**Background**

Irrigation lines can siphon fertiliser and soil water back into the drinking-water supply when mains pressure fails. Water authorities therefore ask for a vacuum breaker on each line, tested yearly. We need a 1 inch pressure vacuum breaker with two shut-off valves and two test cocks. It stands outdoors, upright, above the highest sprinkler. Water beyond it is for irrigation only, and it need not resist backpressure.

**Goals**

- Built to ASSE 1020. The check holds at least 7 kPa in the direction of flow. The air vent opens before pressure falls to 7 kPa and is tight at 20 kPa.
- An air passage no smaller than the water passage.
- No more than 35 kPa lost at 110 L/min.
- Both seals renewable in the line with one spanner and a screwdriver.
- Shut-offs that close in seconds and show their setting at a glance.

**Constraints**

- Working pressure 10.3 bar, shell test 20.7 bar, water from 0 to 60 °C, unfrozen.
- Inlet from below, outlet sideways, both female 1 inch NPT to ASME B1.20.1. To fit existing pipework, the outlet axis is 140 ± 6 mm above the inlet face, and the outlet face 152 ± 5 mm from the inlet axis.
- The riser is 1 inch CTS plastic pipe; supply what joins it.
- Testers' hoses have 1/4 inch SAE 45° flare ends.
- At most 270 mm high above the inlet face and 120 mm wide across the plane of the pipes, to go under a frost hood.
- At most 4 kg, since the pipes carry it.
- 60,000 a year, at a works cost of no more than US$55.

We are a valve maker with turning, milling, presswork, assembly and pressure testing. Our suppliers cover forging, sand, investment and die casting, plastic and rubber moulding, springs, extrusion, plating, painting and catalogue hardware.

# The design

**What the water asks for**

Three pressures set the design. The shell must bear 20.7 bar. The two closures work at a few kilopascals, three hundred times less, so they need large seats, soft rubber and light springs. In between, 110 L/min must pass for 35 kPa.

I settle the bore first. Through 19 mm the water runs at 6.5 m/s, a velocity head of 21 kPa. The check takes at least 7 kPa, and with any margin about 13, so barely one head is left for two valves, a check and a right-angle turn. Through 24 mm it runs at 4.1 m/s and the head is 8 kPa. I take 24 mm.

**One body, two closures**

The simplest vacuum breaker has one float that shuts the vent when up and the inlet when down. A 40 g float on a 35 mm seat presses with only 0.4 kPa, against the 7 asked. So check and vent are separate, each with its own spring.

The vent could be a housing of its own, screwed on top. That needs another pipe port 21 mm deep and some 15 mm of spanner hexagon. My stack is 239 mm above the inlet face, so it would reach 275 and miss the 270 limit. Both closures therefore share one body, 111 mm high, stacked on one axis and reached through one 58 mm opening.

The room round them is 74 mm across behind a thread of 58 mm bore. A forging can't have that undercut, and machining it from solid, outlet included, would start from a block of over 8 kg. So the body is a sand casting with a core, in phosphor bronze. Inlet, outlet and both test ports lie in one plane, which is also the mould's parting. The wall is 3.5 mm: at 20.7 bar the 81 mm belly sees 2.07 × 38.75 / 3.5 = 23 MPa. Each further millimetre there would add about 0.09 kg of bronze, so cost and mass keep it thin.

**A check that holds 13 kPa and comes out by hand**

The seat is a narrow raised crest, 35 mm in mean diameter, 962 mm² in area. The spring has 1.1 mm stainless wire, 14.9 mm mean coil diameter and four active coils, so its rate is 0.97 N/mm. Pressed from 32.5 to 19.4 mm it gives 12.7 N, which is 13 kPa. Outside the crest the seat slopes away by only about 0.1 mm; that land bears the rubber when full pressure comes from behind.

The check lifts 10 mm. The cone between seat and guide is then about 7 mm wide, some 650 mm² after the guide's legs, against 452 in the ball. A rim on the disc holder meets the retainer there, with the spring at 9.4 mm and solid at 6.6.

To hold the spring down I weigh a snap ring, which needs pliers, and a screwed cage, which needs another thread. Instead a brass plate 1.5 mm thick hooks its two tabs into notches 5 mm deep under two cast ledges. Thumbs press it down a little over 5 mm, against about 18 N, and turn it a quarter. It can't turn by itself, since the spring keeps it in the notches.

Holder and guide are moulded in acetal, which slides well in water. One tapping screw joins them through a nitrile disc.

**A vent that opens itself**

At rest the poppet stands on the retainer and leaves 8.5 mm between its rubber and the bonnet's seat. That ring is π × 51.4 × 8.5 = 1,370 mm². The lip that holds the rubber stands 2 mm higher and narrows the way to some 1,150 mm², two and a half times the water bore. Rising water carries the poppet up a fixed stem. For the last 2.5 mm its tube lifts a washer and compresses a second spring from 17 to 24 N. On a 52 mm crest that is 11 kPa, the pressure at which the vent opens again. A spring along the whole stroke would hold the poppet down and let more water spit out at start-up.

Bonnet and poppet could be brass. At this cost, moulded PPSU serves better: it stands 60 °C water and needs turning only at the seat, thread and groove. At test pressure the bonnet's M60 × 2 thread carries 2,942 mm² × 2.07 = 6.1 kN, or about 7 MPa of shear over 9.5 mm of engagement. PPSU suffers in sunlight, so a drawn brass canopy, 102 mm across, shades it and keeps dirt out. The stem's hexagon is moulded into the bonnet's bridge, and its upper end is the stud for the canopy nut, the only nut to undo.

**The same ball valve twice**

Gate valves take many turns and don't show their setting. A ball valve does both jobs with a quarter turn, its handle lying along the open pipe. Bought valves would need a nipple each, so two more sealed joints. I make one valve with a female end and a male end, and use it at inlet and outlet. Two turns past hand-tight, 14.6 mm of thread is in the body. The outlet axis is then 39 + 66.5 − 14.6 + 50 = 140.9 mm above the inlet face, and the outlet face 152 mm from the axis. A turn more or less, to line up the handles, shifts either by 2.2 mm.

Valve body and end piece are cast in phosphor bronze, with seat pocket and thread turned in one chucking. The ball is chromed brass, 38 mm, between dished PTFE seats whose lips it springs back by 0.3 mm each, so they seal at low pressure too. The brass stem enters from inside, and its collar can't pass the hole. PTFE packing under a screwed gland seals it, with 1.5 mm of take-up.

The width limit sends the handles flat alongside the pipes; both are on one side. Each is a double-ended steel strip, 98 mm over its vinyl grips, stamped with its own stop tab and zinc plated. Two ends turn the stem without pulling it sideways.

The test cocks are small ball valves on the same lines, turned by a screwdriver. The lower one taps the water ahead of the check, the upper one the room between check and vent. Their flare noses are turned from hexagon bar.

**Bought parts and assembly**

I buy the O-rings, nuts, check screw, spring washer, E-ring and the CPVC riser adapter. Springs are coiled and rubber discs moulded to my drawings.

Valves and cocks are built first and screwed into the body with sealant. The check goes in from above, then its spring and retainer, then the poppet. Spring, washer and E-ring go on the bonnet's stem, and the bonnet is screwed home; a funnel in the poppet's tube finds the stem. After the pressure test come canopy and nut. The installer adds the adapter.

**Against the brief**

- Check: met by calculation, 13 kPa. Vent: opens at 11 kPa, met by calculation. At 20 kPa some 18 N is left on its crest; tightness is to be tested.
- ASSE 1020: to be tested.
- Air passage: met, two and a half times the bore.
- Pressure loss: to be tested. I estimate 28 kPa at 110 L/min. At twice that flow it may reach 50 to 85.
- Service: met; a spanner for the canopy nut, a screwdriver for the check disc, hands for the rest.
- Shut-offs: met, 90° between stops.
- Pressure: body wall and bonnet thread hold at 20.7 bar by calculation, with 23 MPa against a yield of about 130 for cast phosphor bronze, and 7 MPa against about 40 in shear for PPSU. The thread's creep at 10.3 bar and 60 °C is still to be worked out. The poppet, under 4.4 kN, the thin webs behind the ball valves' seats and the shell are to be tested. Materials suit 0 to 60 °C; hot running is to be tested.
- Pipe positions: met, 140.9 and 152 mm, give or take the 2.2 mm turn, within 140 ± 6 and 152 ± 5.
- NPT ends: **missed in the thread crests.** Our inside threading tools cut too shallow, so I bore the 1 inch ports 30.16 mm where the standard has 29.4, and the test ports 11.6 where it has 11.1. Sealant fills the gap, but a crest gauge would reject them. Production needs full-depth tooling.
- Riser and hoses: met, by the CTS adapter and the 7/16-20 flare noses.
- Height and width: met, 239 and 102.5 mm against 270 and 120. The open inlet handle hangs 10 mm below the inlet face.
- Mass: I aim at 2.7 kg but estimate 3.2 with the adapter, to be weighed. Either meets 4.
- Cost: not costed. Castings, machining and tooling must be priced at 60,000 a year against the US$55 before release. The repeated valve, the plastic internals and the bought hardware serve it.

Two points remain. The turned parts are C360, a leaded brass. Beyond the device the water is for irrigation only, but the inlet valve and lower cock stand in water still joined to the drinking supply. So this is open: the buyer must ask the water authority whether it allows C360 there, or those parts change to lead-free brass. The bonnet's thread runs straight into its O-ring groove, so that edge must be deburred.

design.py (build123d, millimetres) builds the pieces and their assembly, and ends with product, the parts list, where each made piece names the folder of its shop programs. Its other words: bodies: what moves as one, the first standing still; joins: how the copies of a body hold; joints: a tree, each at 0 in the pose drawn; holds_by: the pair that keeps a setting, or hand, or load; stops: copies that meet at the end of a range; followers: pushed along until they touch; springs: their two ends; order: each copy with the way it comes from, and how far; show: about six seconds of the product at work; stands: false if it is held, hung or bolted down; mounted: what a wall, door or bench holds; yearly: how many are made in a year; spec: the ratings, loads, sizes and flows of such a product; turn: leaves its place by turning; lead: screwed in along its way. Part 1 of 2:

FILE: design.py
"""Pressure vacuum breaker, 1 inch, with two ball valves and two test cocks."""

from math import cos, radians, sin, sqrt, tan

from build123d import *


# Threads: diameter, pitch
# Pipe threads, ASME B1.20.1, are cut with their 1:16 taper and drawn plain
NPT_1 = 33.2, 2.209  # 1-11.5 NPT, at its gauge plane
NPT_14 = 13.7, 1.411  # 1/4-18 NPT; its ports are tapped straight (NPSC)
FLARE = 11.11, 1.27  # 7/16-20 UNF of the SAE J513 1/4 inch flare
STUD = 6.35, 1.27  # 1/4-20 UNC
M60, M40, M16, M15, M8 = (60, 2), (40, 1.5), (16, 1), (15, 1), (8, 1.25)
ENGAGE, NPT_DEEP, NPT_RELIEF = 14.6, 18, (33.4, 3.15)  # two turns past hand-tight; full thread, and the groove behind it
COCK_ENGAGE, PORT_WALL, PORT_DEEP, PORT_DRILLED = 8, 10.5, 14, 16.5
DRAFT, STOCK = 0.6, 1.5  # draft of mouldings; machining stock of castings
NIP, SQUEEZE = 0.03, 0.4  # fit of the packing before its gland is tightened; rubber on its seat at usual mains pressure
CREST, FALL = 0.7, 0.3  # a seat's narrow crest seals under a spring, its sloping land bears full pressure

# Ball valve, from the ball's centre: z toward the male end, "out" along the stem
VALVE_FACE, VALVE_TOP, VALVE_AF, VALVE_HEX_TOP = -39, 24.5, 41, -19.5
BARREL_D, BAND_D, BAND_Z, WAIST_D, WAIST_Z = 47.5, 49.5, 8, 40, -16
END_HEX_TOP, END_FACE_D, END_TIP = 41.5, 35.5, 66.5
BOSS_D, BOSS_OUT = 23, 35.5
LUG_R, LUG_FRONT, LUG_BACK, LUG_ROOT, LUG_TIP, TRACK_DEEP, TRACK_R = 17, 6, 11, 27, 30, 3.5, 1.6
BALL_D, BORE, BALL_END, SLOT_OUT, SLOT_W = 38, 24, 14.4, 15, 5.5
SEAT_D, SEAT_FLOOR, POCKET_Z, CHAMBER_THREAD_Z = 33, 16.2, 13.5, 11.5
SEAT_LIP = dict(angle=43, land=1.1, preload=0.3, dish=0.7, rim=2)
SEAT_RELIEF, SEAT_PLAY, SEAT_HEEL = 1, 0.1, 0.7
STEM_D, STEM_PLAY, TANG_W, COLLAR_D, COLLAR_OUT = 10, 0.08, 5, 14, 19.3
THRUST_D, THRUST_BORE, THRUST_POCKET_D, THRUST_OUT, THRUST_T = 14.4, 10.2, 14.8, 22, 1
PACKING_OUT, PACKING_L, GLAND_TAPPED, GLAND_NOSE_L, GLAND_RELIEF = 24, 3.5, 7.8, 3.2, (14.6, 1.6)
GLAND_AF, GLAND_HEX_OUT, GLAND_OUT = 17, 37, 38.8
HANDLE_OUT, STEM_OUT = 39, 51.5
STEM_FLATS, STEM_RELIEF, HANDLE_PLAY = 7, (6.4, 2), 0.1
HANDLE_T, HANDLE_W, HANDLE_REACH, HANDLE_CORNER, BEND_R = 3.04, 17, 47.5, 5, 2.5
JOG_X, JOG_RISE, JOG_ANGLE, JOG_R = 14.5, 6, 33, 5
TAB_X, TAB_DROP, TAB_K = 10.8, 5.8, 0.38
TAB_NEAR, TAB_FAR = -1, 7  # the tab's edges
GRIP_T, GRIP_ROUND, GRIP_X = 1.5, 2.5, 20

# Body, from its lower face
BODY_H, NECK_D, STEP_Z, STEP_D, CONE_Z = 111, 53.5, 31, 67, 40.5
BEAD_D, BEAD_H, BEAD_FLATS = 59, 6, [(27.3, 11.3), (17, 21.6), (13, 22.5)]  # wrench flats on both sides of the neck
BELLY_D, BELLY_Z, SHOULDER_Z, THROAT_D, THROAT_Z, RIM_D, RIM_Z = 81, 48, 91.5, 68.5, 95.5, 72, 106
PAD_D, PAD_Z, PAD_X = 11, 59, 44
COCK_BOSS_D, SPOT_D, PORTS = 21, 21.5, [(30, 24.5), (48, 75)]  # test ports: face from the axis, height
OUTLET_Z, OUTLET_FACE, HUB_D = 50, 152, 42
WALL, CORED_D, INLET_ROOM_D, FLOOR_Z = 3.5, 26.4, 46.5, 37
SEAT_Z, CHECK_BORE, SEAT_LAND = 41, 34, 2.6
LEDGE_BORE, LEDGE_W, LEDGE_Z, LEDGE_TOP, LEDGE_LEAD = 48, 34, 62.5, 73.5, 2.5
NOTCH_W, NOTCH_DEEP, NOTCH_LIP = 14.4, 5, 3
RING_BORE, RING_BORE_DEEP, VENT_ROOM_D = 61.2, 4.5, 61.5

# Check and retainer
DISC_T, DISC_D, HUB_HOLE, LIFT = 3, 42, 9, 10
HOLDER_T, HOLDER_WALL, SKIRT_Z, PIN_D, RECESS_D, PILOT_D, PILOT_DEEP = 3, 2.2, 1, 8.5, 17, 2.8, 13
GUIDE_D, GUIDE_T, GUIDE_PLAY, GUIDE_HOLE, RIDGE_R, RIDGE_H = 29, 3, 0.3, 3.8, 6, 0.3
LEG_T, LEG_W, LEG_L, LEG_LEAD = 2.5, 4.5, 21, (2.5, 5)
RETAINER_T, RETAINER_L, RETAINER_W, RETAINER_HOLE, PLATE_W, PLATE_CORNER, PLATE_PLAY = 1.52, 56, 12, 9, 28, 4, 0.2
CHECK_SPRING = dict(wire=1.1, outer=16, active_coils=4, free_length=32.5)

# Vent
POPPET_D, POPPET_T, FOOT_D, FOOT_H, APRON_D, RIB_T, RIBS = 57, 4, 28, 12, 46, 2.2, 8
VENT_DISC_D, DISC_GROOVE_D, LIP_D, LIP_T = 56.5, 42, 45, 2
TUBE_D, TUBE_BORE, FUNNEL = 16, 8.4, [(13.8, 0), (12.4, 5), (8.8, 6.5)]  # the funnel's diameters and depths
BONNET_BORE, BONNET_DEEP, GROOVE_D, GROOVE_W = 51, 16, 57, 3.6
BRIDGE_T, BRIDGE_Z, BRIDGE_TOP, BRIDGE_R, BRIDGE_BOSS_D = 4.5, 20.5, 25, 20, 17
POST_D, POST_R, POSTS, STUD_HOLE = 4.6, 31, 3, 6.6
VENT_STEM_D, VENT_STEM_L, VENT_POINT, VENT_FLATS, VENT_FLATS_L = 8, 36, (5, 2), 6.8, 18
VENT_STEM_AF, VENT_HEX_L, STUD_L, STUD_RELIEF = 9.525, 5, 16.5, (4.7, 1.6)
CLIP_GROOVE_D, CLIP_T, WASHER_T, WASHER_LIFT = 5, 0.7, 1.6, 2.5
VENT_SPRING = dict(wire=1.1, outer=11.5, active_coils=4, free_length=19, fitted_length=13)

# Bonnet flange and canopy
FLANGE_D, FLANGE_T = 71, 4
CANOPY_D, CANOPY_T, CANOPY_EDGE_R, CANOPY_CROWN_R, CANOPY_TURN = 102, 0.76, 21, 90, 72

# Test cock, from its ball's centre
COCK_D, COCK_BACK, COCK_FRONT, COCK_TAIL, COCK_STEM_BOSS_D, COCK_BOSS_OUT = 19.5, -9.5, 12.5, -21, 12.5, 16.5
NOSE_AF, NOSE_HEX_TOP, FLARE_L, FLARE_TIP_D, FLARE_NECK_D, COCK_BORE = 17.46, 18, 12.7, 5.6, 9.2, 4.8
COCK_STEM_D, COCK_STEM_OUT, DRIVER_SLOT_W, DRIVER_SLOT_DEEP = 7, 17.5, 1.2, 1.2
COCK_BALL_D, COCK_BALL_END, COCK_SLOT_OUT, COCK_SLOT_W = 12, 5, 4.4, 2.2
COCK_SEAT_D, COCK_SEAT_FLOOR, COCK_POCKET_Z, NOSE_PILOT_L = 11, 6.8, 4.8, 1.6
COCK_SEAT_LIP = dict(angle=33, land=0.8, preload=0.2, dish=0.5, rim=1.4)
COCK_TANG_W, COCK_TANG_OUT, COCK_COLLAR_D, COCK_COLLAR_OUT, COCK_RECESS_D = 2, 6.2, 9, 7.2, 9.4
COCK_GROOVE_D, COCK_GROOVE_W, COCK_GROOVE_OUT, RING_LEAD = 4.6, 2.15, 12, (0.4, 60)

# Pipe adapter
ADAPTER_D, ADAPTER_AF, ADAPTER_HEX, ADAPTER_SOCKET = 34.5, 35, (16, 27.5), 28.6  # socket for 1 inch CTS pipe

# Places that follow from the sizes
INLET_Z = 75
BODY_Z = INLET_Z + END_TIP - ENGAGE
OUTLET_Y = OUTLET_FACE + VALVE_FACE
HUB_Y = OUTLET_Y - END_TIP + ENGAGE
CHECK_Z = SEAT_Z - SQUEEZE
RETAINER_TOP = LEDGE_Z + NOTCH_DEEP
RETAINER_Z = RETAINER_TOP - RETAINER_T
CHECK_SPRING["fitted_length"] = round(RETAINER_Z - CHECK_Z - DISC_T - HOLDER_T, 2)
VENT_DISC_Z = RETAINER_TOP + FOOT_H + POPPET_T
STROKE = BODY_H - BONNET_DEEP - VENT_DISC_Z - DISC_T + SQUEEZE
WASHER_Z = BODY_H + BRIDGE_Z - VENT_SPRING["fitted_length"] - WASHER_T
CANOPY_H = CANOPY_CROWN_R - (CANOPY_CROWN_R - CANOPY_EDGE_R) * sin(radians(CANOPY_TURN))
BRIDGE_BOSS_TOP = FLANGE_T + CANOPY_H - CANOPY_T
ALONG_STEM = Plane((0, 0, 0), x_dir=(0, 0, 1), z_dir=(-1, 0, 0))
ON_BASE = Align.CENTER, Align.CENTER, Align.MIN


def outline(points, plane=Plane.XZ):
    """A face through (x, y) corners; a third number rounds that corner."""
    with BuildSketch(plane) as sketch:
        Polygon(*[p[:2] for p in points], align=None)
        for x, y, radius in [p for p in points if len(p) == 3]:
            fillet(sketch.vertices().sort_by_distance((x, y, 0))[0], radius)
    return sketch.sketch


def corners(flats, z, way, face_d=None):
    """The 30 degree chamfer of a hexagon's corners, from its face at z."""
    face, reach = (face_d or flats - 0.4) / 2, flats / 2 / cos(radians(30)) + 0.3
    return [(face, z), (reach, z + way * (reach - face) * tan(radians(30)))]


def hexagon(flats, low, high, turn=0, square_foot=False, face_d=None):
    top = corners(flats, high, -1, face_d)[::-1]
    foot = [(top[0][0], low)] if square_foot else corners(flats, low, 1)
    with BuildPart() as bar:
        with BuildSketch(Plane.XY.offset(low)):
            RegularPolygon(flats / 2, 6, major_radius=False, rotation=turn)
        extrude(amount=high - low)
        revolve(outline([(0, low), *foot, *top, (0, high)]), Axis.Z, mode=Mode.INTERSECT)
    return bar.part


def quarters(points):
    """An outline that is symmetric about both axes, from its first quarter."""
    return [(sx * x, sy * y, *r) for sx, sy in ((1, 1), (-1, 1), (-1, -1), (1, -1)) for x, y, *r in points[::sx * sy]]


def tap_drill(thread):
    """Pipe threads are as deep as the shop cuts them, in 30.16 and 11.6 (standard: 29.4 and 11.1); made up, the male's root closes on these at the mouth"""
    return {NPT_1: 30.16, NPT_14: 11.6}.get(thread, round(thread[0] - thread[1], 1))


def tapped(thread, deep, drilled, floor_d=None):
    """(radius, depth) of a threaded hole with a chamfered mouth."""
    r, core, lead = thread[0] / 2, (floor_d or tap_drill(thread)) / 2, thread[1] / 4
    return [(r + lead, 0), (r, lead), (r, deep), (core, deep), (core, drilled)]


def port(plane, profile):
    """The room of a hole that enters against the plane's normal."""
    with BuildPart() as hole:
        revolve(outline([(0, 0), *[(r, -z) for r, z in profile], (0, -profile[-1][1])]), Axis.Z)
    return plane * hole.part


NPT_BORED = NPT_DEEP + NPT_RELIEF[1]
PIPE_PORT = tapped(NPT_1, NPT_DEEP, NPT_BORED, NPT_RELIEF[0])


def ring(bore, outside, height):
    with BuildPart() as part:
        with BuildSketch():
            Circle(outside / 2)
            Circle(bore / 2, mode=Mode.SUBTRACT)
        extrude(amount=height)
    return part.part


def flats(across, low, high):
    """What two flats take off a stem."""
    with BuildPart() as waste:
        with Locations((0, across / 2 + 5, low), (0, -across / 2 - 5, low)):
            Box(20, 10, high - low, align=ON_BASE)
    return waste.part


# ---- Body

OUTLET_PLANE = Plane((0, HUB_Y, OUTLET_Z), x_dir=(0, 0, -1), z_dir=(0, 1, 0))
PORT_PLANES = [Plane((0, -face, z), z_dir=(0, -1, 0)) for face, z in PORTS]
CHECK_SEAT = [
    (CHECK_BORE / 2 + SEAT_LAND + STOCK, SEAT_Z + 2), (CHECK_BORE / 2 + SEAT_LAND + STOCK, SEAT_Z - FALL / 2), (CHECK_BORE / 2 + CREST, SEAT_Z),
    (CHECK_BORE / 2 + FALL, SEAT_Z), (CHECK_BORE / 2, SEAT_Z - FALL), (CHECK_BORE / 2, STEP_Z - 1)]
LEDGE_SEAT = [(LEDGE_BORE / 2 + LEDGE_LEAD + 1, LEDGE_TOP + 1), (LEDGE_BORE / 2, LEDGE_TOP - LEDGE_LEAD), (LEDGE_BORE / 2, LEDGE_Z - 1)]
BONNET_SEAT = [(RING_BORE / 2 + 0.9, BODY_H), (RING_BORE / 2, BODY_H - 1), (RING_BORE / 2, BODY_H - RING_BORE_DEEP), (M60[0] / 2, BODY_H - RING_BORE_DEEP - 0.6), (M60[0] / 2, THROAT_Z - 1)]


def body_outside():
    with BuildPart() as bead:
        revolve(outline([(0, 0), (BEAD_D / 2, 0), (BEAD_D / 2, BEAD_H, 1.5), (NECK_D / 2 - 1, BEAD_H + 1.5), (0, BEAD_H + 1.5)]), Axis.Z)
        extrude(outline(quarters(BEAD_FLATS), Plane.XY), STEP_Z, mode=Mode.INTERSECT)
    with BuildPart() as shell:
        revolve(outline([
            (0, 0), (NECK_D / 2, 0), (NECK_D / 2, STEP_Z - 0.8, 2), (STEP_D / 2, STEP_Z, 2), (STEP_D / 2, CONE_Z, 3), (BELLY_D / 2, BELLY_Z, 5),
            (BELLY_D / 2, SHOULDER_Z, 4), (THROAT_D / 2, THROAT_Z, 3), (THROAT_D / 2, RIM_Z - 2, 2), (RIM_D / 2, RIM_Z, 1.5),
            (RIM_D / 2, BODY_H), (0, BODY_H)]), Axis.Z)
        pad = Plane((PAD_X, 0, PAD_Z), z_dir=(1, 0, 0))
        for plane, d, length in [(OUTLET_PLANE, HUB_D, HUB_Y), *[(p, COCK_BOSS_D, 20) for p in PORT_PLANES], (pad, PAD_D, 8)]:
            with BuildSketch(plane):
                Circle(d / 2)
            extrude(amount=-length, taper=-3 if plane is pad else 0)
        fillet([e for e in shell.edges().filter_by(GeomType.BSPLINE) if e.center().Z > OUTLET_Z or e.center().Y > 0], 2)
        add(bead.part)
    return shell.part


def ledges():
    """Square notches lock the retainer's tabs; ramps lead the tabs to them, and a cone leads its plate into the bore."""
    notch, cast = NOTCH_W / 2, LEDGE_BORE / 2 - STOCK
    side = [(LEDGE_W / 2, LEDGE_TOP, 2), (LEDGE_W / 2, RETAINER_TOP), (notch + NOTCH_LIP, LEDGE_Z, 2), (notch, LEDGE_Z, 0.8), (notch, RETAINER_TOP)]
    with BuildPart() as pair:
        extrude(outline(side + [(-p[0], *p[1:]) for p in side[::-1]], Plane.YZ), BELLY_D / 2, both=True)
        revolve(outline([(0, LEDGE_Z), (cast + 3.5, LEDGE_Z), (cast, RETAINER_TOP - 0.5), (cast, LEDGE_TOP), (0, LEDGE_TOP)]), Axis.Z, mode=Mode.SUBTRACT)
    return pair.part


def body_inside():
    """The cored room, with the check seat's ring, the ledges and room round the shut vent disc."""
    belly, throat, cored, vent = BELLY_D / 2 - WALL, M60[0] / 2 - 2.5, CORED_D / 2, VENT_ROOM_D / 2
    bore, seat = CHECK_BORE / 2 - STOCK, CHECK_BORE / 2 + SEAT_LAND
    with BuildPart() as room:
        revolve(outline([
            (0, 0), (cored, 0), (cored, NPT_DEEP - 1.2, 2), (INLET_ROOM_D / 2, NPT_DEEP - 0.5, 3), (INLET_ROOM_D / 2, STEP_Z + 1, 3), (bore, STEP_Z + 2.5, 2),
            (bore, SEAT_Z + STOCK + 0.1), (seat - 0.5, SEAT_Z + STOCK), (seat + 2, FLOOR_Z, 2), (STEP_D / 2 - WALL, FLOOR_Z + 1.5, 3), (STEP_D / 2 - WALL, CONE_Z + 1.5, 2),
            (belly, BELLY_Z + 1.5, 3), (belly, SHOULDER_Z - 2, 3), (vent, THROAT_Z - 2, 2), (vent, THROAT_Z + 1, 2), (throat, THROAT_Z + 3, 2),
            (throat, BODY_H), (0, BODY_H)]), Axis.Z)
        with BuildSketch(OUTLET_PLANE):
            Circle(CORED_D / 2)
        extrude(amount=LEDGE_BORE / 2 + 1 - HUB_Y)
        with BuildSketch(PORT_PLANES[0]):  # a pad for the lower test port's thread
            Circle(COCK_BOSS_D / 2)
        extrude(amount=-PORT_WALL, mode=Mode.SUBTRACT)
        add(ledges(), mode=Mode.SUBTRACT)
        fillet(room.edges(Select.NEW), 2)
    return room.part


def make_body():
    with BuildPart() as body:
        add(body_outside())
        add(body_inside(), mode=Mode.SUBTRACT)
        for turned in (BONNET_SEAT, LEDGE_SEAT, CHECK_SEAT):  # in one chucking
            revolve(outline([(0, turned[0][1]), *turned, (0, turned[-1][1])]), Axis.Z, mode=Mode.SUBTRACT)
        for plane in (-Plane.XY, OUTLET_PLANE):
            add(port(plane, PIPE_PORT), mode=Mode.SUBTRACT)
        for plane in PORT_PLANES:
            add(port(plane, tapped(NPT_14, PORT_DEEP, PORT_DRILLED)), mode=Mode.SUBTRACT)
            with BuildSketch(plane):
                Circle(SPOT_D / 2)
            extrude(amount=5, mode=Mode.SUBTRACT)
    return body.part


# ---- Check, from the underside of its disc

def make_check_disc():
    return ring(HUB_HOLE, DISC_D, DISC_T)


def make_disc_holder():
    top, stop, tip, lean = DISC_T + HOLDER_T, RETAINER_Z - LIFT - CHECK_Z, RETAINER_TOP + 0.5 - CHECK_Z, 0.15
    pin, recess, skirt, hub = PIN_D / 2, RECESS_D / 2, DISC_D / 2 + 0.1, HUB_HOLE / 2 - 0.1
    with BuildPart() as holder:
        revolve(outline([
            (0, PILOT_DEEP), (PILOT_D / 2 - 0.05, PILOT_DEEP), (PILOT_D / 2 + 0.07, 0), (hub, 0), (hub + 0.05, DISC_T), (skirt, DISC_T),
            (skirt + 0.05, SKIRT_Z), (skirt + HOLDER_WALL, SKIRT_Z), (skirt + HOLDER_WALL - lean, top, 1), (recess + HOLDER_WALL + lean, top, 1),
            (recess + HOLDER_WALL, stop), (recess + lean, stop), (recess, top, 0.4), (pin + 0.1, top, 0.8), (pin - lean, tip, 0.8),
            (pin - HOLDER_WALL + lean, tip), (pin - HOLDER_WALL, PILOT_DEEP + 2), (0, PILOT_DEEP + 2)]), Axis.Z)
    return holder.part


def make_check_guide():
    """The screw draws it against the holder's hub; only its ridge presses into the disc."""
    reach, (lead_in, lead_l) = CHECK_BORE / 2 - GUIDE_PLAY, LEG_LEAD
    with BuildPart() as guide:
        with BuildSketch():
            with PolarLocations(reach - LEG_W / 2, 4, 45):
                RectangleRounded(LEG_W, LEG_T, 0.8)
        extrude(amount=-LEG_L, taper=DRAFT)
        revolve(outline([(reach - lead_in, -LEG_L), (reach + lead_in, -LEG_L), (reach + lead_in, 2 * lead_l - LEG_L)]), Axis.Z, mode=Mode.SUBTRACT)
        with BuildSketch():
            Circle(GUIDE_D / 2)
        extrude(amount=-GUIDE_T, taper=DRAFT)
        revolve(outline([(RIDGE_R - 0.5, 0), (RIDGE_R + 0.5, 0), (RIDGE_R + 0.2, RIDGE_H), (RIDGE_R - 0.2, RIDGE_H)]), Axis.Z)
        Hole(GUIDE_HOLE / 2)
    return guide.part


# The plate's four corners centre it in the ledges' bore
PLATE_X = PLATE_CORNER + sqrt((LEDGE_BORE / 2 - PLATE_PLAY - PLATE_CORNER) ** 2 - (PLATE_W / 2 - PLATE_CORNER) ** 2)
RETAINER = quarters([(RETAINER_L / 2, RETAINER_W / 2, 2), (PLATE_X, RETAINER_W / 2, 1), (PLATE_X, PLATE_W / 2, PLATE_CORNER)])


def make_retainer():
    with BuildPart() as plate:
        extrude(outline(RETAINER, Plane.XY), RETAINER_T)
        Hole(RETAINER_HOLE / 2)
    return plate.part


def make_check_spring():
    return ring(CHECK_SPRING["outer"] - 2 * CHECK_SPRING["wire"], CHECK_SPRING["outer"], CHECK_SPRING["fitted_length"])


# ---- Vent

def make_vent_disc():
    return ring(DISC_GROOVE_D, VENT_DISC_D, DISC_T)

def make_poppet():
    """From the face that carries the vent disc. Its apron centres it in the ledges' bore; its funnel finds the stem and clears the E-ring."""
    top, lip, groove = WASHER_Z + WASHER_LIFT - STROKE - VENT_DISC_Z, DISC_T + LIP_T, DISC_GROOVE_D / 2
    lean, foot = top * tan(radians(DRAFT)), -POPPET_T - FOOT_H
    inner, outer, apron = (FOOT_D - RIB_T) / 2, POPPET_D / 2 - 1.5, APRON_D / 2
    with BuildPart() as ribs:
        with BuildSketch(Plane.XY.offset(-POPPET_T)):
            with PolarLocations((inner + outer) / 2, RIBS):
                Rectangle(outer - inner, RIB_T)
        extrude(amount=-FOOT_H, taper=DRAFT)
        revolve(outline([(0, 0), (POPPET_D / 2 + 6, 0), (inner + 1.5, foot + 0.5), (0, foot + 0.5)]), Axis.Z, mode=Mode.INTERSECT)
    with BuildPart() as poppet:
        revolve(outline([
            (0, 0), (TUBE_BORE / 2, 0), *[(d / 2, top - deep) for d, deep in FUNNEL[::-1]], (TUBE_D / 2, top), (TUBE_D / 2 + lean, 0, 1.5), (groove - RIB_T - 0.1, 0, 1),
            (groove - RIB_T, lip), (LIP_D / 2 - 1, lip), (LIP_D / 2, lip - 1), (LIP_D / 2, DISC_T + 0.1), (groove, DISC_T), (groove, 0),
            (POPPET_D / 2, 0), (POPPET_D / 2 - 0.1, -POPPET_T, 1), (apron + 0.15, -POPPET_T, 1), (apron, foot + 2), (apron - 1.3, foot + 0.5),
            (apron - RIB_T, foot + 0.5), (apron - RIB_T - 0.15, -POPPET_T, 1), (FOOT_D / 2 + 0.15, -POPPET_T, 1), (FOOT_D / 2, foot),
            (FOOT_D / 2 - RIB_T, foot), (FOOT_D / 2 - RIB_T - 0.15, -POPPET_T, 1), (0, -POPPET_T)]), Axis.Z)
        add(ribs.part)
    return poppet.part


UNDER_BRIDGE = [(0, BRIDGE_Z), (BRIDGE_R - 3, BRIDGE_Z, 3), (BONNET_BORE / 2, FLANGE_T)]
BONNET_TURNED = [
    (BONNET_BORE / 2 + 0.2 + CREST, -BONNET_DEEP), (POPPET_D / 2, FALL - BONNET_DEEP), (M60[0] / 2, 2 - BONNET_DEEP),
    (M60[0] / 2, -GROOVE_W), (GROOVE_D / 2, -GROOVE_W), (GROOVE_D / 2, 0)]


def bonnet_solid():
    """From the underside of its flange."""
    bore, under_canopy = BONNET_BORE / 2, CANOPY_CROWN_R - CANOPY_T
    crown = CANOPY_D / 2 - CANOPY_EDGE_R - (CANOPY_CROWN_R - CANOPY_EDGE_R) * cos(radians(CANOPY_TURN))
    post_top = FLANGE_T + CANOPY_H - CANOPY_CROWN_R + sqrt(under_canopy**2 - (POST_R + POST_D / 2 - 0.2 - crown) ** 2)
    with BuildPart() as bridge:
        revolve(outline([*UNDER_BRIDGE, (FLANGE_D / 2 - 1, FLANGE_T), (BRIDGE_R, BRIDGE_TOP, 3), (0, BRIDGE_TOP)]), Axis.Z)
        with BuildSketch(Plane.XY.offset(FLANGE_T)):
            Rectangle(FLANGE_D + 4, BRIDGE_T)
        extrude(amount=BRIDGE_TOP, taper=DRAFT, mode=Mode.INTERSECT)
    with BuildPart() as bonnet:
        revolve(outline([(bore + 0.2, -BONNET_DEEP), *BONNET_TURNED, (FLANGE_D / 2, 0), (FLANGE_D / 2 - 0.1, FLANGE_T, 0.5), (bore, FLANGE_T)]), Axis.Z)
        add(bridge.part)
        with BuildSketch(Plane.XY.offset(BRIDGE_Z)):
            Circle(BRIDGE_BOSS_D / 2)
        extrude(amount=BRIDGE_BOSS_TOP - BRIDGE_Z, taper=DRAFT)
        with BuildSketch(Plane.XY.offset(FLANGE_T)):
            with PolarLocations(POST_R, POSTS, 90):
                Circle(POST_D / 2)
        extrude(amount=post_top - FLANGE_T, taper=DRAFT)
    return bonnet.part


def make_bonnet():
    """Moulded round the vent stem's hexagon, so that the canopy nut clamps the canopy on the bridge."""
    with BuildPart() as bonnet:
        add(bonnet_solid())
        with Locations((0, 0, BRIDGE_Z)):
            add(make_vent_stem(), mode=Mode.SUBTRACT)
    return bonnet.part


CLIP_TOP = WASHER_Z - BODY_H - BRIDGE_Z
CLIP_GROOVE = CLIP_TOP - CLIP_T, CLIP_TOP + 0.1
VENT_STUD = [(STUD[0] / 2 - 0.7, STUD_L), (STUD[0] / 2, STUD_L - 0.7), (STUD[0] / 2, VENT_HEX_L)]
VENT_PIN = [(VENT_POINT[0] / 2, -VENT_STEM_L), (VENT_STEM_D / 2, VENT_POINT[1] - VENT_STEM_L), (VENT_STEM_D / 2, 0)]


def make_vent_stem():
    """From the underside of the bridge. Two flats let water out of the poppet's tube; its point clears the tube's floor at test pressure."""
    with BuildPart() as stem:
        add(hexagon(VENT_STEM_AF, 0, VENT_HEX_L))
        revolve(outline([(0, STUD_L), *VENT_STUD, *VENT_PIN[::-1], (0, -VENT_STEM_L)]), Axis.Z)
        for z, (d, width) in [(VENT_HEX_L, STUD_RELIEF), (CLIP_GROOVE[0], (CLIP_GROOVE_D, CLIP_GROOVE[1] - CLIP_GROOVE[0]))]:
            with Locations((0, 0, z)):
                add(ring(d, VENT_STEM_AF, width), mode=Mode.SUBTRACT)
        add(flats(VENT_FLATS, -VENT_STEM_L, VENT_FLATS_L - VENT_STEM_L), mode=Mode.SUBTRACT)
    return stem.part


def make_vent_spring():
    return ring(VENT_SPRING["outer"] - 2 * VENT_SPRING["wire"], VENT_SPRING["outer"], VENT_SPRING["fitted_length"])


def dome(inset):
    """The solid under the canopy's outer face, or under a face further in."""
    with BuildPart() as solid:
        with BuildSketch(Plane.XZ):
            with BuildLine():
                edge = CenterArc((CANOPY_D / 2 - CANOPY_EDGE_R, 0), CANOPY_EDGE_R - inset, 0, CANOPY_TURN)
                crown = JernArc(edge @ 1, edge % 1, CANOPY_CROWN_R - inset, 90 - CANOPY_TURN)
                Polyline(crown @ 1, (0, CANOPY_H - inset), (0, 0), edge @ 0)
            make_face()
        revolve(axis=Axis.Z)
    return solid.part


def make_canopy():
    with BuildPart() as canopy:
        add(dome(0))
        add(dome(CANOPY_T), mode=Mode.SUBTRACT)
        Hole(STUD_HOLE / 2)
    return canopy.part


# ---- Ball valve

CHAMBER = [(M40[0] / 2 + 0.3, VALVE_TOP), (M40[0] / 2, VALVE_TOP - 0.3), (M40[0] / 2, BAND_Z)]
POCKET = [(SEAT_D / 2, 0), (SEAT_D / 2, -SEAT_FLOOR), (BORE / 2, -SEAT_FLOOR), (BORE / 2, VALVE_FACE + NPT_BORED)]
TRACK_INNER = BOSS_D / 2 - 0.2


def valve_outside():
    with BuildPart() as lug:
        revolve(outline([(0, LUG_ROOT), (BOSS_D / 2 - 1, LUG_ROOT), (LUG_R, LUG_TIP), (LUG_R + 4, LUG_TIP + 0.5), (LUG_R + 4, BOSS_OUT), (0, BOSS_OUT)]), Axis.Z)
        plan = [(0.7 - LUG_R, -LUG_FRONT, 1), (0, -LUG_FRONT), (LUG_BACK + 0.2, 2), (LUG_BACK - 0.2, LUG_R - 0.2, 1), (0.2 - LUG_R, LUG_R - 0.2, LUG_R - 1), (0.1 - LUG_R, 0)]
        extrude(outline(plan, Plane.XY), BOSS_OUT, dir=(0, 0, 1), mode=Mode.INTERSECT)
    with BuildPart() as shell:
        revolve(outline([
            (0, VALVE_HEX_TOP - 1), (WAIST_D / 2, VALVE_HEX_TOP - 1), (WAIST_D / 2, WAIST_Z - 1, 1.5), (BARREL_D / 2, WAIST_Z + 0.5, 1.5), (BARREL_D / 2, BAND_Z - 0.5, 2.5),
            (BAND_D / 2, BAND_Z + 1.5, 2), (BAND_D / 2, VALVE_TOP - 2), (BAND_D / 2 - 1, VALVE_TOP), (0, VALVE_TOP)]), Axis.Z)
        with BuildSketch(ALONG_STEM):
            Circle(BOSS_D / 2)
        extrude(amount=BOSS_OUT)
        fillet(shell.edges().filter_by(GeomType.BSPLINE), 2)
        add([hexagon(VALVE_AF, VALVE_FACE, VALVE_HEX_TOP), ALONG_STEM * lug.part])
    return shell.part


def valve_inside():
    """The cored room."""
    pipe, web, room, thread = CORED_D / 2, BORE / 2 - STOCK, BARREL_D / 2 - WALL + 0.2, M40[0] / 2 - STOCK - 0.75
    with BuildPart() as core:
        revolve(outline([
            (0, VALVE_FACE), (pipe, VALVE_FACE), (pipe, VALVE_HEX_TOP - 3, 2), (web, VALVE_HEX_TOP - 2, 1.5), (web, -POCKET_Z, 1.5), (room, 1 - POCKET_Z, 3),
            (room, CHAMBER_THREAD_Z - 1, 2), (thread, CHAMBER_THREAD_Z + 1, 2), (thread, VALVE_TOP), (0, VALVE_TOP)]), Axis.Z)
    return core.part


def make_valve_body():
    with BuildPart() as body:
        add(valve_outside())
        add(valve_inside(), mode=Mode.SUBTRACT)
        revolve(outline([(0, VALVE_TOP), *CHAMBER, (POCKET[0][0], BAND_Z), *POCKET[1:], (0, POCKET[-1][1])]), Axis.Z, mode=Mode.SUBTRACT)
        add(port(-Plane.XY.offset(VALVE_FACE), PIPE_PORT), mode=Mode.SUBTRACT)
        add(port(ALONG_STEM.offset(BOSS_OUT), tapped(M16, GLAND_TAPPED, BOSS_OUT - PACKING_OUT)), mode=Mode.SUBTRACT)
        for d, out in [(STEM_D, BOSS_OUT), (THRUST_POCKET_D, THRUST_OUT)]:
            with BuildSketch(ALONG_STEM):
                Circle(d / 2)
            extrude(amount=out, mode=Mode.SUBTRACT)
        with BuildSketch(ALONG_STEM.offset(BOSS_OUT)) as track:  # the tab's way between its two stops
            with Locations((TAB_FAR, TAB_NEAR)):
                Rectangle(30, 25, align=(Align.MAX, Align.MIN))
            Circle(TRACK_INNER, mode=Mode.SUBTRACT)
            fillet(track.vertices().sort_by_distance((0, 0, 0))[:2], TRACK_R)
        extrude(amount=-TRACK_DEEP, mode=Mode.SUBTRACT)
    return body.part


END_PIPE = [(NPT_1[0] / 2 - 1.8, END_TIP), (NPT_1[0] / 2, END_TIP - 1.8), (NPT_1[0] / 2, END_HEX_TOP)]
END_SPIGOT = [(M40[0] / 2 - 1, POCKET_Z), (M40[0] / 2, POCKET_Z + 1), (M40[0] / 2, VALVE_TOP)]
END_POCKET = [(SEAT_D / 2, POCKET_Z), (SEAT_D / 2, SEAT_FLOOR), (BORE / 2, SEAT_FLOOR), (BORE / 2, VALVE_TOP)]
END_RELIEF = 37.7, 2.5


def end_inside():
    """The cored room."""
    web, room, pipe = BORE / 2 - STOCK, VALVE_AF / 2 - WALL, NPT_1[0] / 2 - 4
    with BuildPart() as core:
        revolve(outline([
            (0, POCKET_Z), (web, POCKET_Z), (web, SEAT_FLOOR + 2.5, 2), (room, VALVE_TOP + 3, 3), (room, END_HEX_TOP - 5.5, 3),
            (pipe, END_HEX_TOP - 1.5, 3), (pipe, END_TIP), (0, END_TIP)]), Axis.Z)
    return core.part


def make_end_piece():
    with BuildPart() as end:
        add(hexagon(VALVE_AF, VALVE_TOP, END_HEX_TOP, square_foot=True, face_d=END_FACE_D))
        revolve(outline([(0, END_TIP), *END_PIPE, *END_SPIGOT[::-1], (0, POCKET_Z)]), Axis.Z)
        add(end_inside(), mode=Mode.SUBTRACT)
        revolve(outline([(0, POCKET_Z), *END_POCKET, (0, VALVE_TOP)]), Axis.Z, mode=Mode.SUBTRACT)
        with Locations((0, 0, VALVE_TOP - END_RELIEF[1])):
            add(ring(END_RELIEF[0], BAND_D, END_RELIEF[1]), mode=Mode.SUBTRACT)
    return end.part


def ball(d, bore, end, slot_out, slot_w):
    """Its slot lies across the bore: when shut, the ball floats along the stem's tang on to its seat."""
    with BuildPart() as part:
        Sphere(d / 2)
        Box(d + 2, d + 2, 2 * end, mode=Mode.INTERSECT)
        Hole(bore / 2)
        with BuildSketch(ALONG_STEM.offset(slot_out)):
            Rectangle(slot_w, d)
        extrude(amount=d, mode=Mode.SUBTRACT)
    return part.part


def seat_section(ball_d, bore, pocket_d, floor, angle, land, preload, dish, rim):
    """A dished PTFE ring, drawn free. It stands on its heel, and the ball springs its lip back by the preload."""
    inner, outer, slope = (bore + SEAT_RELIEF) / 2, (pocket_d - SEAT_PLAY) / 2, tan(radians(angle))
    lip = ball_d / 2 / cos(radians(angle)) - inner * slope - preload
    return [(outer, floor - rim), (inner + land, lip - land * slope), (inner, lip), (inner, floor - dish), (outer - SEAT_HEEL, floor), (outer, floor)]


def seat(section):
    with BuildPart() as part:
        revolve(outline(section), Axis.Z)
    return part.part


SEAT = seat_section(BALL_D, BORE, SEAT_D, SEAT_FLOOR, **SEAT_LIP)


def make_ball():
    return ball(BALL_D, BORE, BALL_END, SLOT_OUT, SLOT_W)


def make_seat():
    return seat(SEAT)


STEM_R, SHANK_OUT = (STEM_D - STEM_PLAY) / 2, HANDLE_OUT + HANDLE_T - 0.5
VALVE_STEM = [
    (M8[0] / 2 - 0.8, STEM_OUT), (M8[0] / 2, STEM_OUT - 0.8), (M8[0] / 2, SHANK_OUT), (STEM_R - 0.2, SHANK_OUT), (STEM_R, SHANK_OUT - 0.2),
    (STEM_R, THRUST_OUT - THRUST_T), (COLLAR_D / 2, THRUST_OUT - THRUST_T), (COLLAR_D / 2, SLOT_OUT + 0.3)]


def make_valve_stem():
    with BuildPart() as stem:
        revolve(outline([(0, STEM_OUT), *VALVE_STEM, (0, VALVE_STEM[-1][1])]), Axis.Z)
        with Locations((0, 0, SHANK_OUT)):
            add(ring(STEM_RELIEF[0], COLLAR_D, STEM_RELIEF[1]), mode=Mode.SUBTRACT)
        add([flats(STEM_FLATS, HANDLE_OUT, STEM_OUT), Rot(0, 0, 90) * flats(TANG_W, SLOT_OUT, COLLAR_OUT)], mode=Mode.SUBTRACT)
    return stem.part


def make_thrust_washer():
    return ring(THRUST_BORE, THRUST_D, THRUST_T)


PACKING_BORE, PACKING_D = 2 * (STEM_R - NIP), M16[0] - M16[1] + 2 * NIP


def make_packing():
    """It fills its box; the gland, with 1.5 mm of take-up, presses it lengthwise on to stem and bore."""
    return ring(PACKING_BORE, PACKING_D, PACKING_L)


GLAND_NOSE_R, GLAND_BORE, GLAND_TIP = (M16[0] - M16[1]) / 2 - 0.1, STEM_D, PACKING_OUT + PACKING_L - NIP
GLAND = [(GLAND_NOSE_R, GLAND_TIP), (GLAND_NOSE_R, GLAND_TIP + GLAND_NOSE_L), (M16[0] / 2, GLAND_TIP + GLAND_NOSE_L + 0.6), (M16[0] / 2, GLAND_HEX_OUT)]


def make_gland():
    with BuildPart() as gland:
        add(hexagon(GLAND_AF, GLAND_HEX_OUT, GLAND_OUT, square_foot=True))
        revolve(outline([(0, GLAND_TIP), *GLAND, (0, GLAND_HEX_OUT)]), Axis.Z)
        with Locations((0, 0, GLAND_HEX_OUT - GLAND_RELIEF[1])):
            add(ring(GLAND_RELIEF[0], BOSS_D, GLAND_RELIEF[1]), mode=Mode.SUBTRACT)
        Hole(GLAND_BORE / 2, GLAND_OUT)
    return gland.part


JOG_END = JOG_X + JOG_RISE / tan(radians(JOG_ANGLE))
TAB_L = TAB_DROP - BEND_R + radians(90) * (BEND_R + TAB_K * HANDLE_T)  # the tab, unbent
SLOPE = Plane((JOG_X, 0, HANDLE_T / 2), x_dir=(0, 1, 0), z_dir=(cos(radians(JOG_ANGLE)), 0, sin(radians(JOG_ANGLE))))


def arm(cover):
    """Half of the handle, grown by a cover."""
    mid = HANDLE_T / 2
    with BuildPart() as part:
        with BuildSketch(Plane.XZ):
            with BuildLine():
                FilletPolyline((0, mid), (JOG_X, mid), (JOG_END, mid + JOG_RISE), (HANDLE_REACH + 5, mid + JOG_RISE), radius=JOG_R + mid)
            trace(line_width=HANDLE_T + 2 * cover)
        extrude(amount=HANDLE_W, both=True)
        with BuildSketch():
            RectangleRounded(2 * (HANDLE_REACH + cover), HANDLE_W + 2 * cover, HANDLE_CORNER + cover)
        extrude(amount=20, both=True, mode=Mode.INTERSECT)
    return part.part


def make_handle():
    with BuildPart() as handle:
        add(arm(0))
        mirror(about=Plane.YZ)
        with BuildSketch():
            Circle((STEM_D + HANDLE_PLAY) / 2)
            Rectangle(HANDLE_W, STEM_FLATS + HANDLE_PLAY, mode=Mode.INTERSECT)
        extrude(amount=HANDLE_T, mode=Mode.SUBTRACT)
        with BuildPart(mode=Mode.PRIVATE) as window:  # the stop tab is lanced from the far side of one arm
            with Locations((TAB_X, TAB_NEAR, 0)):
                Box(20, HANDLE_W, 30, align=(Align.MIN, Align.MIN, Align.CENTER))
            split(bisect_by=SLOPE.offset(TAB_X + TAB_L - JOG_X + 0.1), keep=Keep.BOTTOM)
        add(window.part.mirror(Plane.YZ), mode=Mode.SUBTRACT)
        root = -TAB_X - BEND_R
        tab = [(2 - TAB_X, 0), (root, 0, BEND_R), (root, -TAB_DROP), (root - HANDLE_T, -TAB_DROP), (root - HANDLE_T, HANDLE_T, BEND_R + HANDLE_T), (2 - TAB_X, HANDLE_T)]
        extrude(outline(tab, Plane.XZ.offset(-TAB_FAR)), TAB_FAR - TAB_NEAR, dir=(0, -1, 0))
    return handle.part


def grip_outside():
    with BuildPart() as grip:
        add(arm(GRIP_T))
        fillet([e for e in grip.edges() if abs(e.center().Y) > 1 and abs(e.tangent_at(0.5).Z) < 0.9 or e.center().X > HANDLE_REACH + GRIP_T - 0.1 and abs(e.center().Y) < 1], GRIP_ROUND)
        split(bisect_by=Plane.YZ.offset(GRIP_X))
    return grip.part


def make_grip():
    with BuildPart() as grip:
        add(grip_outside())
        add(arm(0), mode=Mode.SUBTRACT)
    return grip.part


# ---- Test cock

COCK_CHAMBER_R = (M15[0] - M15[1]) / 2
COCK_PIPE = [(NPT_14[0] / 2 - 1.2, COCK_TAIL), (NPT_14[0] / 2, COCK_TAIL + 1.2), (NPT_14[0] / 2, COCK_BACK)]
COCK_CHAMBER = [
    (M15[0] / 2 + 0.25, COCK_FRONT), (M15[0] / 2, COCK_FRONT - 0.25), (M15[0] / 2, COCK_POCKET_Z), (COCK_CHAMBER_R, COCK_POCKET_Z),
    (COCK_CHAMBER_R, -COCK_POCKET_Z), (COCK_SEAT_D / 2, -COCK_POCKET_Z), (COCK_SEAT_D / 2, -COCK_SEAT_FLOOR)]


def cock_outside():
    with BuildPart() as shell:
        revolve(outline([(0, COCK_BACK), (COCK_D / 2 - 1.5, COCK_BACK), (COCK_D / 2, COCK_BACK + 1.5, 2), (COCK_D / 2, COCK_FRONT), (0, COCK_FRONT)]), Axis.Z)
        with BuildSketch(ALONG_STEM):
            Circle(COCK_STEM_BOSS_D / 2)
        extrude(amount=COCK_BOSS_OUT)
        fillet([e for e in shell.edges(Select.NEW)], 1.5)
    return shell.part


def make_cock_body():
    with BuildPart() as body:
        add(cock_outside())
        revolve(outline([(0, COCK_TAIL), *COCK_PIPE, (0, COCK_BACK)]), Axis.Z)
        revolve(outline([(0, COCK_FRONT), *COCK_CHAMBER, (0, -COCK_SEAT_FLOOR)]), Axis.Z, mode=Mode.SUBTRACT)
        Hole(COCK_BORE / 2)
        for d, out in [(COCK_STEM_D, COCK_BOSS_OUT), (COCK_RECESS_D, COCK_COLLAR_OUT)]:
            with BuildSketch(ALONG_STEM):
                Circle(d / 2)
            extrude(amount=out, mode=Mode.SUBTRACT)
        with Locations(ALONG_STEM.offset(COCK_COLLAR_OUT)):  # the O-ring's lead-in
            Cone(COCK_STEM_D / 2 + RING_LEAD[0], COCK_STEM_D / 2, RING_LEAD[0] * tan(radians(RING_LEAD[1])), align=ON_BASE, mode=Mode.SUBTRACT)
    return body.part


NOSE_TIP, FLARE_CONE = NOSE_HEX_TOP + FLARE_L, (FLARE_NECK_D - FLARE_TIP_D) / 2

NOSE_FLARE = [
    (FLARE_TIP_D / 2, NOSE_TIP), (FLARE_NECK_D / 2, NOSE_TIP - FLARE_CONE), (FLARE_NECK_D / 2, NOSE_TIP - FLARE_CONE - 1.2),
    (FLARE[0] / 2, NOSE_TIP - FLARE_CONE - 2.2), (FLARE[0] / 2, NOSE_HEX_TOP + 1.5), (NOSE_AF / 2 - 0.2, NOSE_HEX_TOP)]
NOSE_PILOT_R, NOSE_PILOT_Z = COCK_CHAMBER_R - 0.1, COCK_POCKET_Z + NOSE_PILOT_L
NOSE_SPIGOT = [(NOSE_PILOT_R, COCK_POCKET_Z), (NOSE_PILOT_R, NOSE_PILOT_Z), (M15[0] / 2, NOSE_PILOT_Z + 0.6), (M15[0] / 2, COCK_FRONT)]
NOSE_RELIEF = 13.6, 1.6


def make_flare_nose():
    with BuildPart() as nose:
        add(hexagon(NOSE_AF, COCK_FRONT, NOSE_HEX_TOP, square_foot=True))
        revolve(outline([(0, NOSE_TIP), *NOSE_FLARE, *NOSE_SPIGOT[::-1], (0, COCK_POCKET_Z)]), Axis.Z)
        with Locations((0, 0, COCK_FRONT - NOSE_RELIEF[1])):
            add(ring(NOSE_RELIEF[0], COCK_D, NOSE_RELIEF[1]), mode=Mode.SUBTRACT)
        Cylinder(COCK_SEAT_D / 2, COCK_SEAT_FLOOR, align=ON_BASE, mode=Mode.SUBTRACT)
        Hole(COCK_BORE / 2)
    return nose.part


COCK_SEAT = seat_section(COCK_BALL_D, COCK_BORE, COCK_SEAT_D, COCK_SEAT_FLOOR, **COCK_SEAT_LIP)


def make_cock_ball():
    return ball(COCK_BALL_D, COCK_BORE, COCK_BALL_END, COCK_SLOT_OUT, COCK_SLOT_W)


def make_cock_seat():
    return seat(COCK_SEAT)


COCK_STEM_R = (COCK_STEM_D - STEM_PLAY) / 2
COCK_STEM = [
    (COCK_STEM_R - 0.5, COCK_STEM_OUT), (COCK_STEM_R, COCK_STEM_OUT - 0.5), (COCK_STEM_R, COCK_COLLAR_OUT), (COCK_COLLAR_D / 2, COCK_COLLAR_OUT),
    (COCK_COLLAR_D / 2, COCK_SLOT_OUT + 0.2)]


def make_cock_stem():
    """Fitted from inside, so that its collar keeps it from blowing out. The screwdriver slot lies along the ball's bore."""
    with BuildPart() as stem:
        revolve(outline([(0, COCK_STEM_OUT), *COCK_STEM, (0, COCK_STEM[-1][1])]), Axis.Z)
        with Locations((0, 0, COCK_GROOVE_OUT)):
            add(ring(COCK_GROOVE_D, COCK_D, COCK_GROOVE_W), mode=Mode.SUBTRACT)
        add(flats(COCK_TANG_W, COCK_SLOT_OUT, COCK_TANG_OUT), mode=Mode.SUBTRACT)
        with Locations((0, 0, COCK_STEM_OUT)):
            Box(DRIVER_SLOT_W, COCK_D, 2 * DRIVER_SLOT_DEEP, mode=Mode.SUBTRACT)
    return stem.part


# ---- Bought parts

def lock_nut(d, across, hexagon_h, height):
    with BuildPart() as nut:
        add(hexagon(across, 0, hexagon_h))
        revolve(outline([(0, hexagon_h), (across * 0.47, hexagon_h), (across * 0.47, height, 1), (0, height)]), Axis.Z)
        Hole(d / 2)
    return nut.part


def o_ring(bore, cord):
    with BuildPart() as torus:
        Torus((bore + cord) / 2, cord / 2)
    return torus.part


def make_e_ring():
    with BuildPart() as clip:
        add(ring(CLIP_GROOVE_D, 11, CLIP_T))
        with Locations((5, 0, 0)):
            Box(10, 4.1, 2, mode=Mode.SUBTRACT)
    return clip.part


def make_check_screw():
    with BuildPart() as screw:
        revolve(outline([(0, -13), (0.35, -13), (1.75, -10.2), (1.75, 0), (3.3, 0), (3.3, 2.9, 1.4), (0, 2.9)]), Axis.Z)
        with Locations((0, 0, 2.9)):
            Box(3.6, 0.8, 3.6, mode=Mode.SUBTRACT)
            Box(0.8, 3.6, 3.6, mode=Mode.SUBTRACT)
    return screw.part


ADAPTER_TIP = INLET_Z + VALVE_FACE + ENGAGE


def make_adapter():
    with BuildPart() as adapter:
        revolve(outline([
            (ADAPTER_SOCKET / 2, 0), (ADAPTER_D / 2, 0, 0.6), (ADAPTER_D / 2, ADAPTER_HEX[1]), (NPT_1[0] / 2, ADAPTER_HEX[1] + 1), (NPT_1[0] / 2, ADAPTER_TIP - 1.5),
            (NPT_1[0] / 2 - 1.5, ADAPTER_TIP), (0, ADAPTER_TIP), (0, 23), (ADAPTER_SOCKET / 2, 23)]), Axis.Z)
        add(hexagon(ADAPTER_AF, *ADAPTER_HEX, 30))
        Cylinder(ADAPTER_SOCKET / 2, 23, align=ON_BASE, mode=Mode.SUBTRACT)
        Hole(BORE / 2)
    return adapter.part


if __name__ == "__main__":
    def up(z):
        return Pos(0, 0, BODY_Z + z)

    valves = [Pos(0, 0, INLET_Z), Pos(0, OUTLET_Y, BODY_Z + OUTLET_Z) * Rot(90, 0, 0)]
    cocks = [Pos(0, COCK_TAIL + COCK_ENGAGE - face, BODY_Z + z) * Rot(90, 0, 0) for face, z in PORTS]
    stems, cock_stems = [v * ALONG_STEM.location for v in valves], [c * ALONG_STEM.location for c in cocks]
    sides = [Rot(180, 0, 0), Rot(0, 0, 0)]

    def copies(piece, places, shift=0):
        return [place * Pos(0, 0, shift) * piece for place in places]

    assembly = Compound(children=[
        up(0) * make_body(),  # Body-1
        up(CHECK_Z) * make_check_disc(),  # Check disc-1
        up(CHECK_Z) * make_disc_holder(),  # Disc holder-1
        up(CHECK_Z) * make_check_guide(),  # Check guide-1
        up(CHECK_Z - GUIDE_T) * Rot(180, 0, 0) * make_check_screw(),  # Check screw-1
        up(CHECK_Z + DISC_T + HOLDER_T) * make_check_spring(),  # Check spring-1
        up(RETAINER_Z) * make_retainer(),  # Retainer-1
        up(VENT_DISC_Z) * make_poppet(),  # Poppet-1
        up(VENT_DISC_Z) * make_vent_disc(),  # Vent disc-1
        up(BODY_H) * make_bonnet(),  # Bonnet-1
        up(BODY_H - GROOVE_W / 2) * o_ring(GROOVE_D, 2.6),  # Bonnet O-ring-1
        up(BODY_H + BRIDGE_Z) * make_vent_stem(),  # Vent stem-1
        up(WASHER_Z) * ring(8.4, 16, WASHER_T),  # Spring washer-1
        up(WASHER_Z + WASHER_T) * make_vent_spring(),  # Vent spring-1
        up(WASHER_Z - CLIP_T) * Rot(0, 0, 90) * make_e_ring(),  # E-ring-1
        up(BODY_H + FLANGE_T) * make_canopy(),  # Canopy-1
        up(BODY_H + FLANGE_T + CANOPY_H) * lock_nut(STUD[0], 11.1, 5.7, 8),  # Canopy nut-1
        *copies(make_valve_body(), valves),  # Valve body
        *copies(make_end_piece(), [v * Rot(0, 0, 21) for v in valves]),  # End piece
        *copies(make_ball(), valves),  # Ball
        *copies(make_seat(), [v * side for v in valves for side in sides]),  # Seat
        *copies(make_valve_stem(), stems),  # Valve stem
        *copies(make_thrust_washer(), stems, THRUST_OUT - THRUST_T),  # Thrust washer
        *copies(make_packing(), stems, PACKING_OUT),  # Packing
        *copies(make_gland(), stems),  # Gland
        *copies(make_handle(), stems, HANDLE_OUT),  # Handle
        *copies(make_grip(), [s * Rot(0, 0, turn) for s in stems for turn in (0, 180)], HANDLE_OUT),  # Grip
        *copies(lock_nut(M8[0], 13, 6.8, 9.2), [s * Rot(0, 0, 30) for s in stems], HANDLE_OUT + HANDLE_T),  # Handle nut
        *copies(make_cock_body(), cocks),  # Cock body
        *copies(make_flare_nose(), [c * Rot(0, 0, 30) for c in cocks]),  # Flare nose
        *copies(make_cock_ball(), [c * Rot(90, 0, 0) for c in cocks]),  # Cock ball
        *copies(make_cock_seat(), [c * side for c in cocks for side in sides]),  # Cock seat
        *copies(make_cock_stem(), cock_stems),  # Cock stem
        *copies(o_ring(4.5, 1.5), cock_stems, COCK_GROOVE_OUT + COCK_GROOVE_W / 2),  # Cock O-ring
        Pos(0, 0, 0) * make_adapter(),  # Pipe adapter-1
    ])


def made(name, material, finish, *threads, **more):
    """A made piece; each thread is (male, thread, from, to)."""
    listed = [{"male": male, "d": d, "pitch": pitch, "from": a, "to": b} for male, (d, pitch), a, b in threads]
    return {name: {"folder": name.lower().replace(" ", "_"), "material": material, "finish": finish, **({"threads": listed} if listed else {}), **more}}


def valve_steps(n, axis):
    """Builds one ball valve, whose male end points along the axis."""
    out, lift = [-1, 0, 0], [45 * a for a in axis]
    return [
        {"group": f"handle {n}", "steps": [{"put": [f"Handle-{n}"]}, {"put": [f"Grip-{2 * n - 1}"], "from": axis, "travel": 35}, {"put": [f"Grip-{2 * n}"], "from": [-a for a in axis], "travel": 35}]},
        {"group": f"valve {n}", "steps": [
            {"put": [f"Valve body-{n}"]},
            {"put": [f"Seat-{2 * n - 1}"], "from": axis, "travel": 45},
            {"put": [f"Thrust washer-{n}"], "path": [[20, 0, 0], lift]},
            {"put": [f"Valve stem-{n}"], "path": [[(STEM_OUT + SLOT_OUT) / 2, 0, 0], lift]},
            {"put": [f"Ball-{n}"], "from": axis, "travel": 45},  # it slides on to the tang shut, and is then turned open
            {"put": [f"Seat-{2 * n}"], "from": axis, "travel": 20},
            {"put": [f"End piece-{n}"], "from": axis, "travel": 20},
            *[{"put": [name], "from": out, "travel": 30} for name in (f"Packing-{n}", f"Gland-{n}", f"@handle {n}", f"Handle nut-{n}")]]}]


def cock_steps(n):
    front = [0, -1, 0]
    return [
        {"group": f"cock stem {n}", "steps": [{"put": [f"Cock stem-{n}"]}, {"put": [f"Cock O-ring-{n}"], "from": [-1, 0, 0], "travel": 10}]},
        {"group": f"cock {n}", "steps": [
            {"put": [f"Cock body-{n}"]},
            {"put": [f"Cock seat-{2 * n - 1}"], "from": front, "travel": 25},
            {"put": [f"@cock stem {n}"], "path": [[(COCK_STEM_OUT + COCK_TANG_OUT) / 2 - 0.5, 0, 0], [0, -25, 0]]},
            *[{"put": [name], "from": front, "travel": 25} for name in (f"Cock ball-{n}", f"Cock seat-{2 * n}", f"Flare nose-{n}")]]}]


BRONZE = "phosphor bronze"
BRASS, CAST_LOOK, AMBER, ABOVE, BELOW = "brass C360", "bronze", "#c9a040 plastic", [0, 0, 1], [0, 0, -1]
VALVES = {"inlet": (1, [0, 0, INLET_Z]), "outlet": (2, [0, OUTLET_Y, BODY_Z + OUTLET_Z])}
COCKS = {name: (n, [0, COCK_TAIL + COCK_ENGAGE - face, BODY_Z + z]) for n, (name, (face, z)) in enumerate(zip(("lower cock", "upper cock"), PORTS), 1)}
WATER_IN, WATER_OUT, AIR_IN = [0, 0, 5], [0, OUTLET_FACE - 3, BODY_Z + OUTLET_Z], [0, -15, BODY_Z + BODY_H]
BAR, FLOWING = 10.3, {"inlet": 0, "outlet": 0, "check": LIFT, "vent": STROKE}

product = {
    "name": "Pressure vacuum breaker, 1 inch",
    "yearly": 60000,
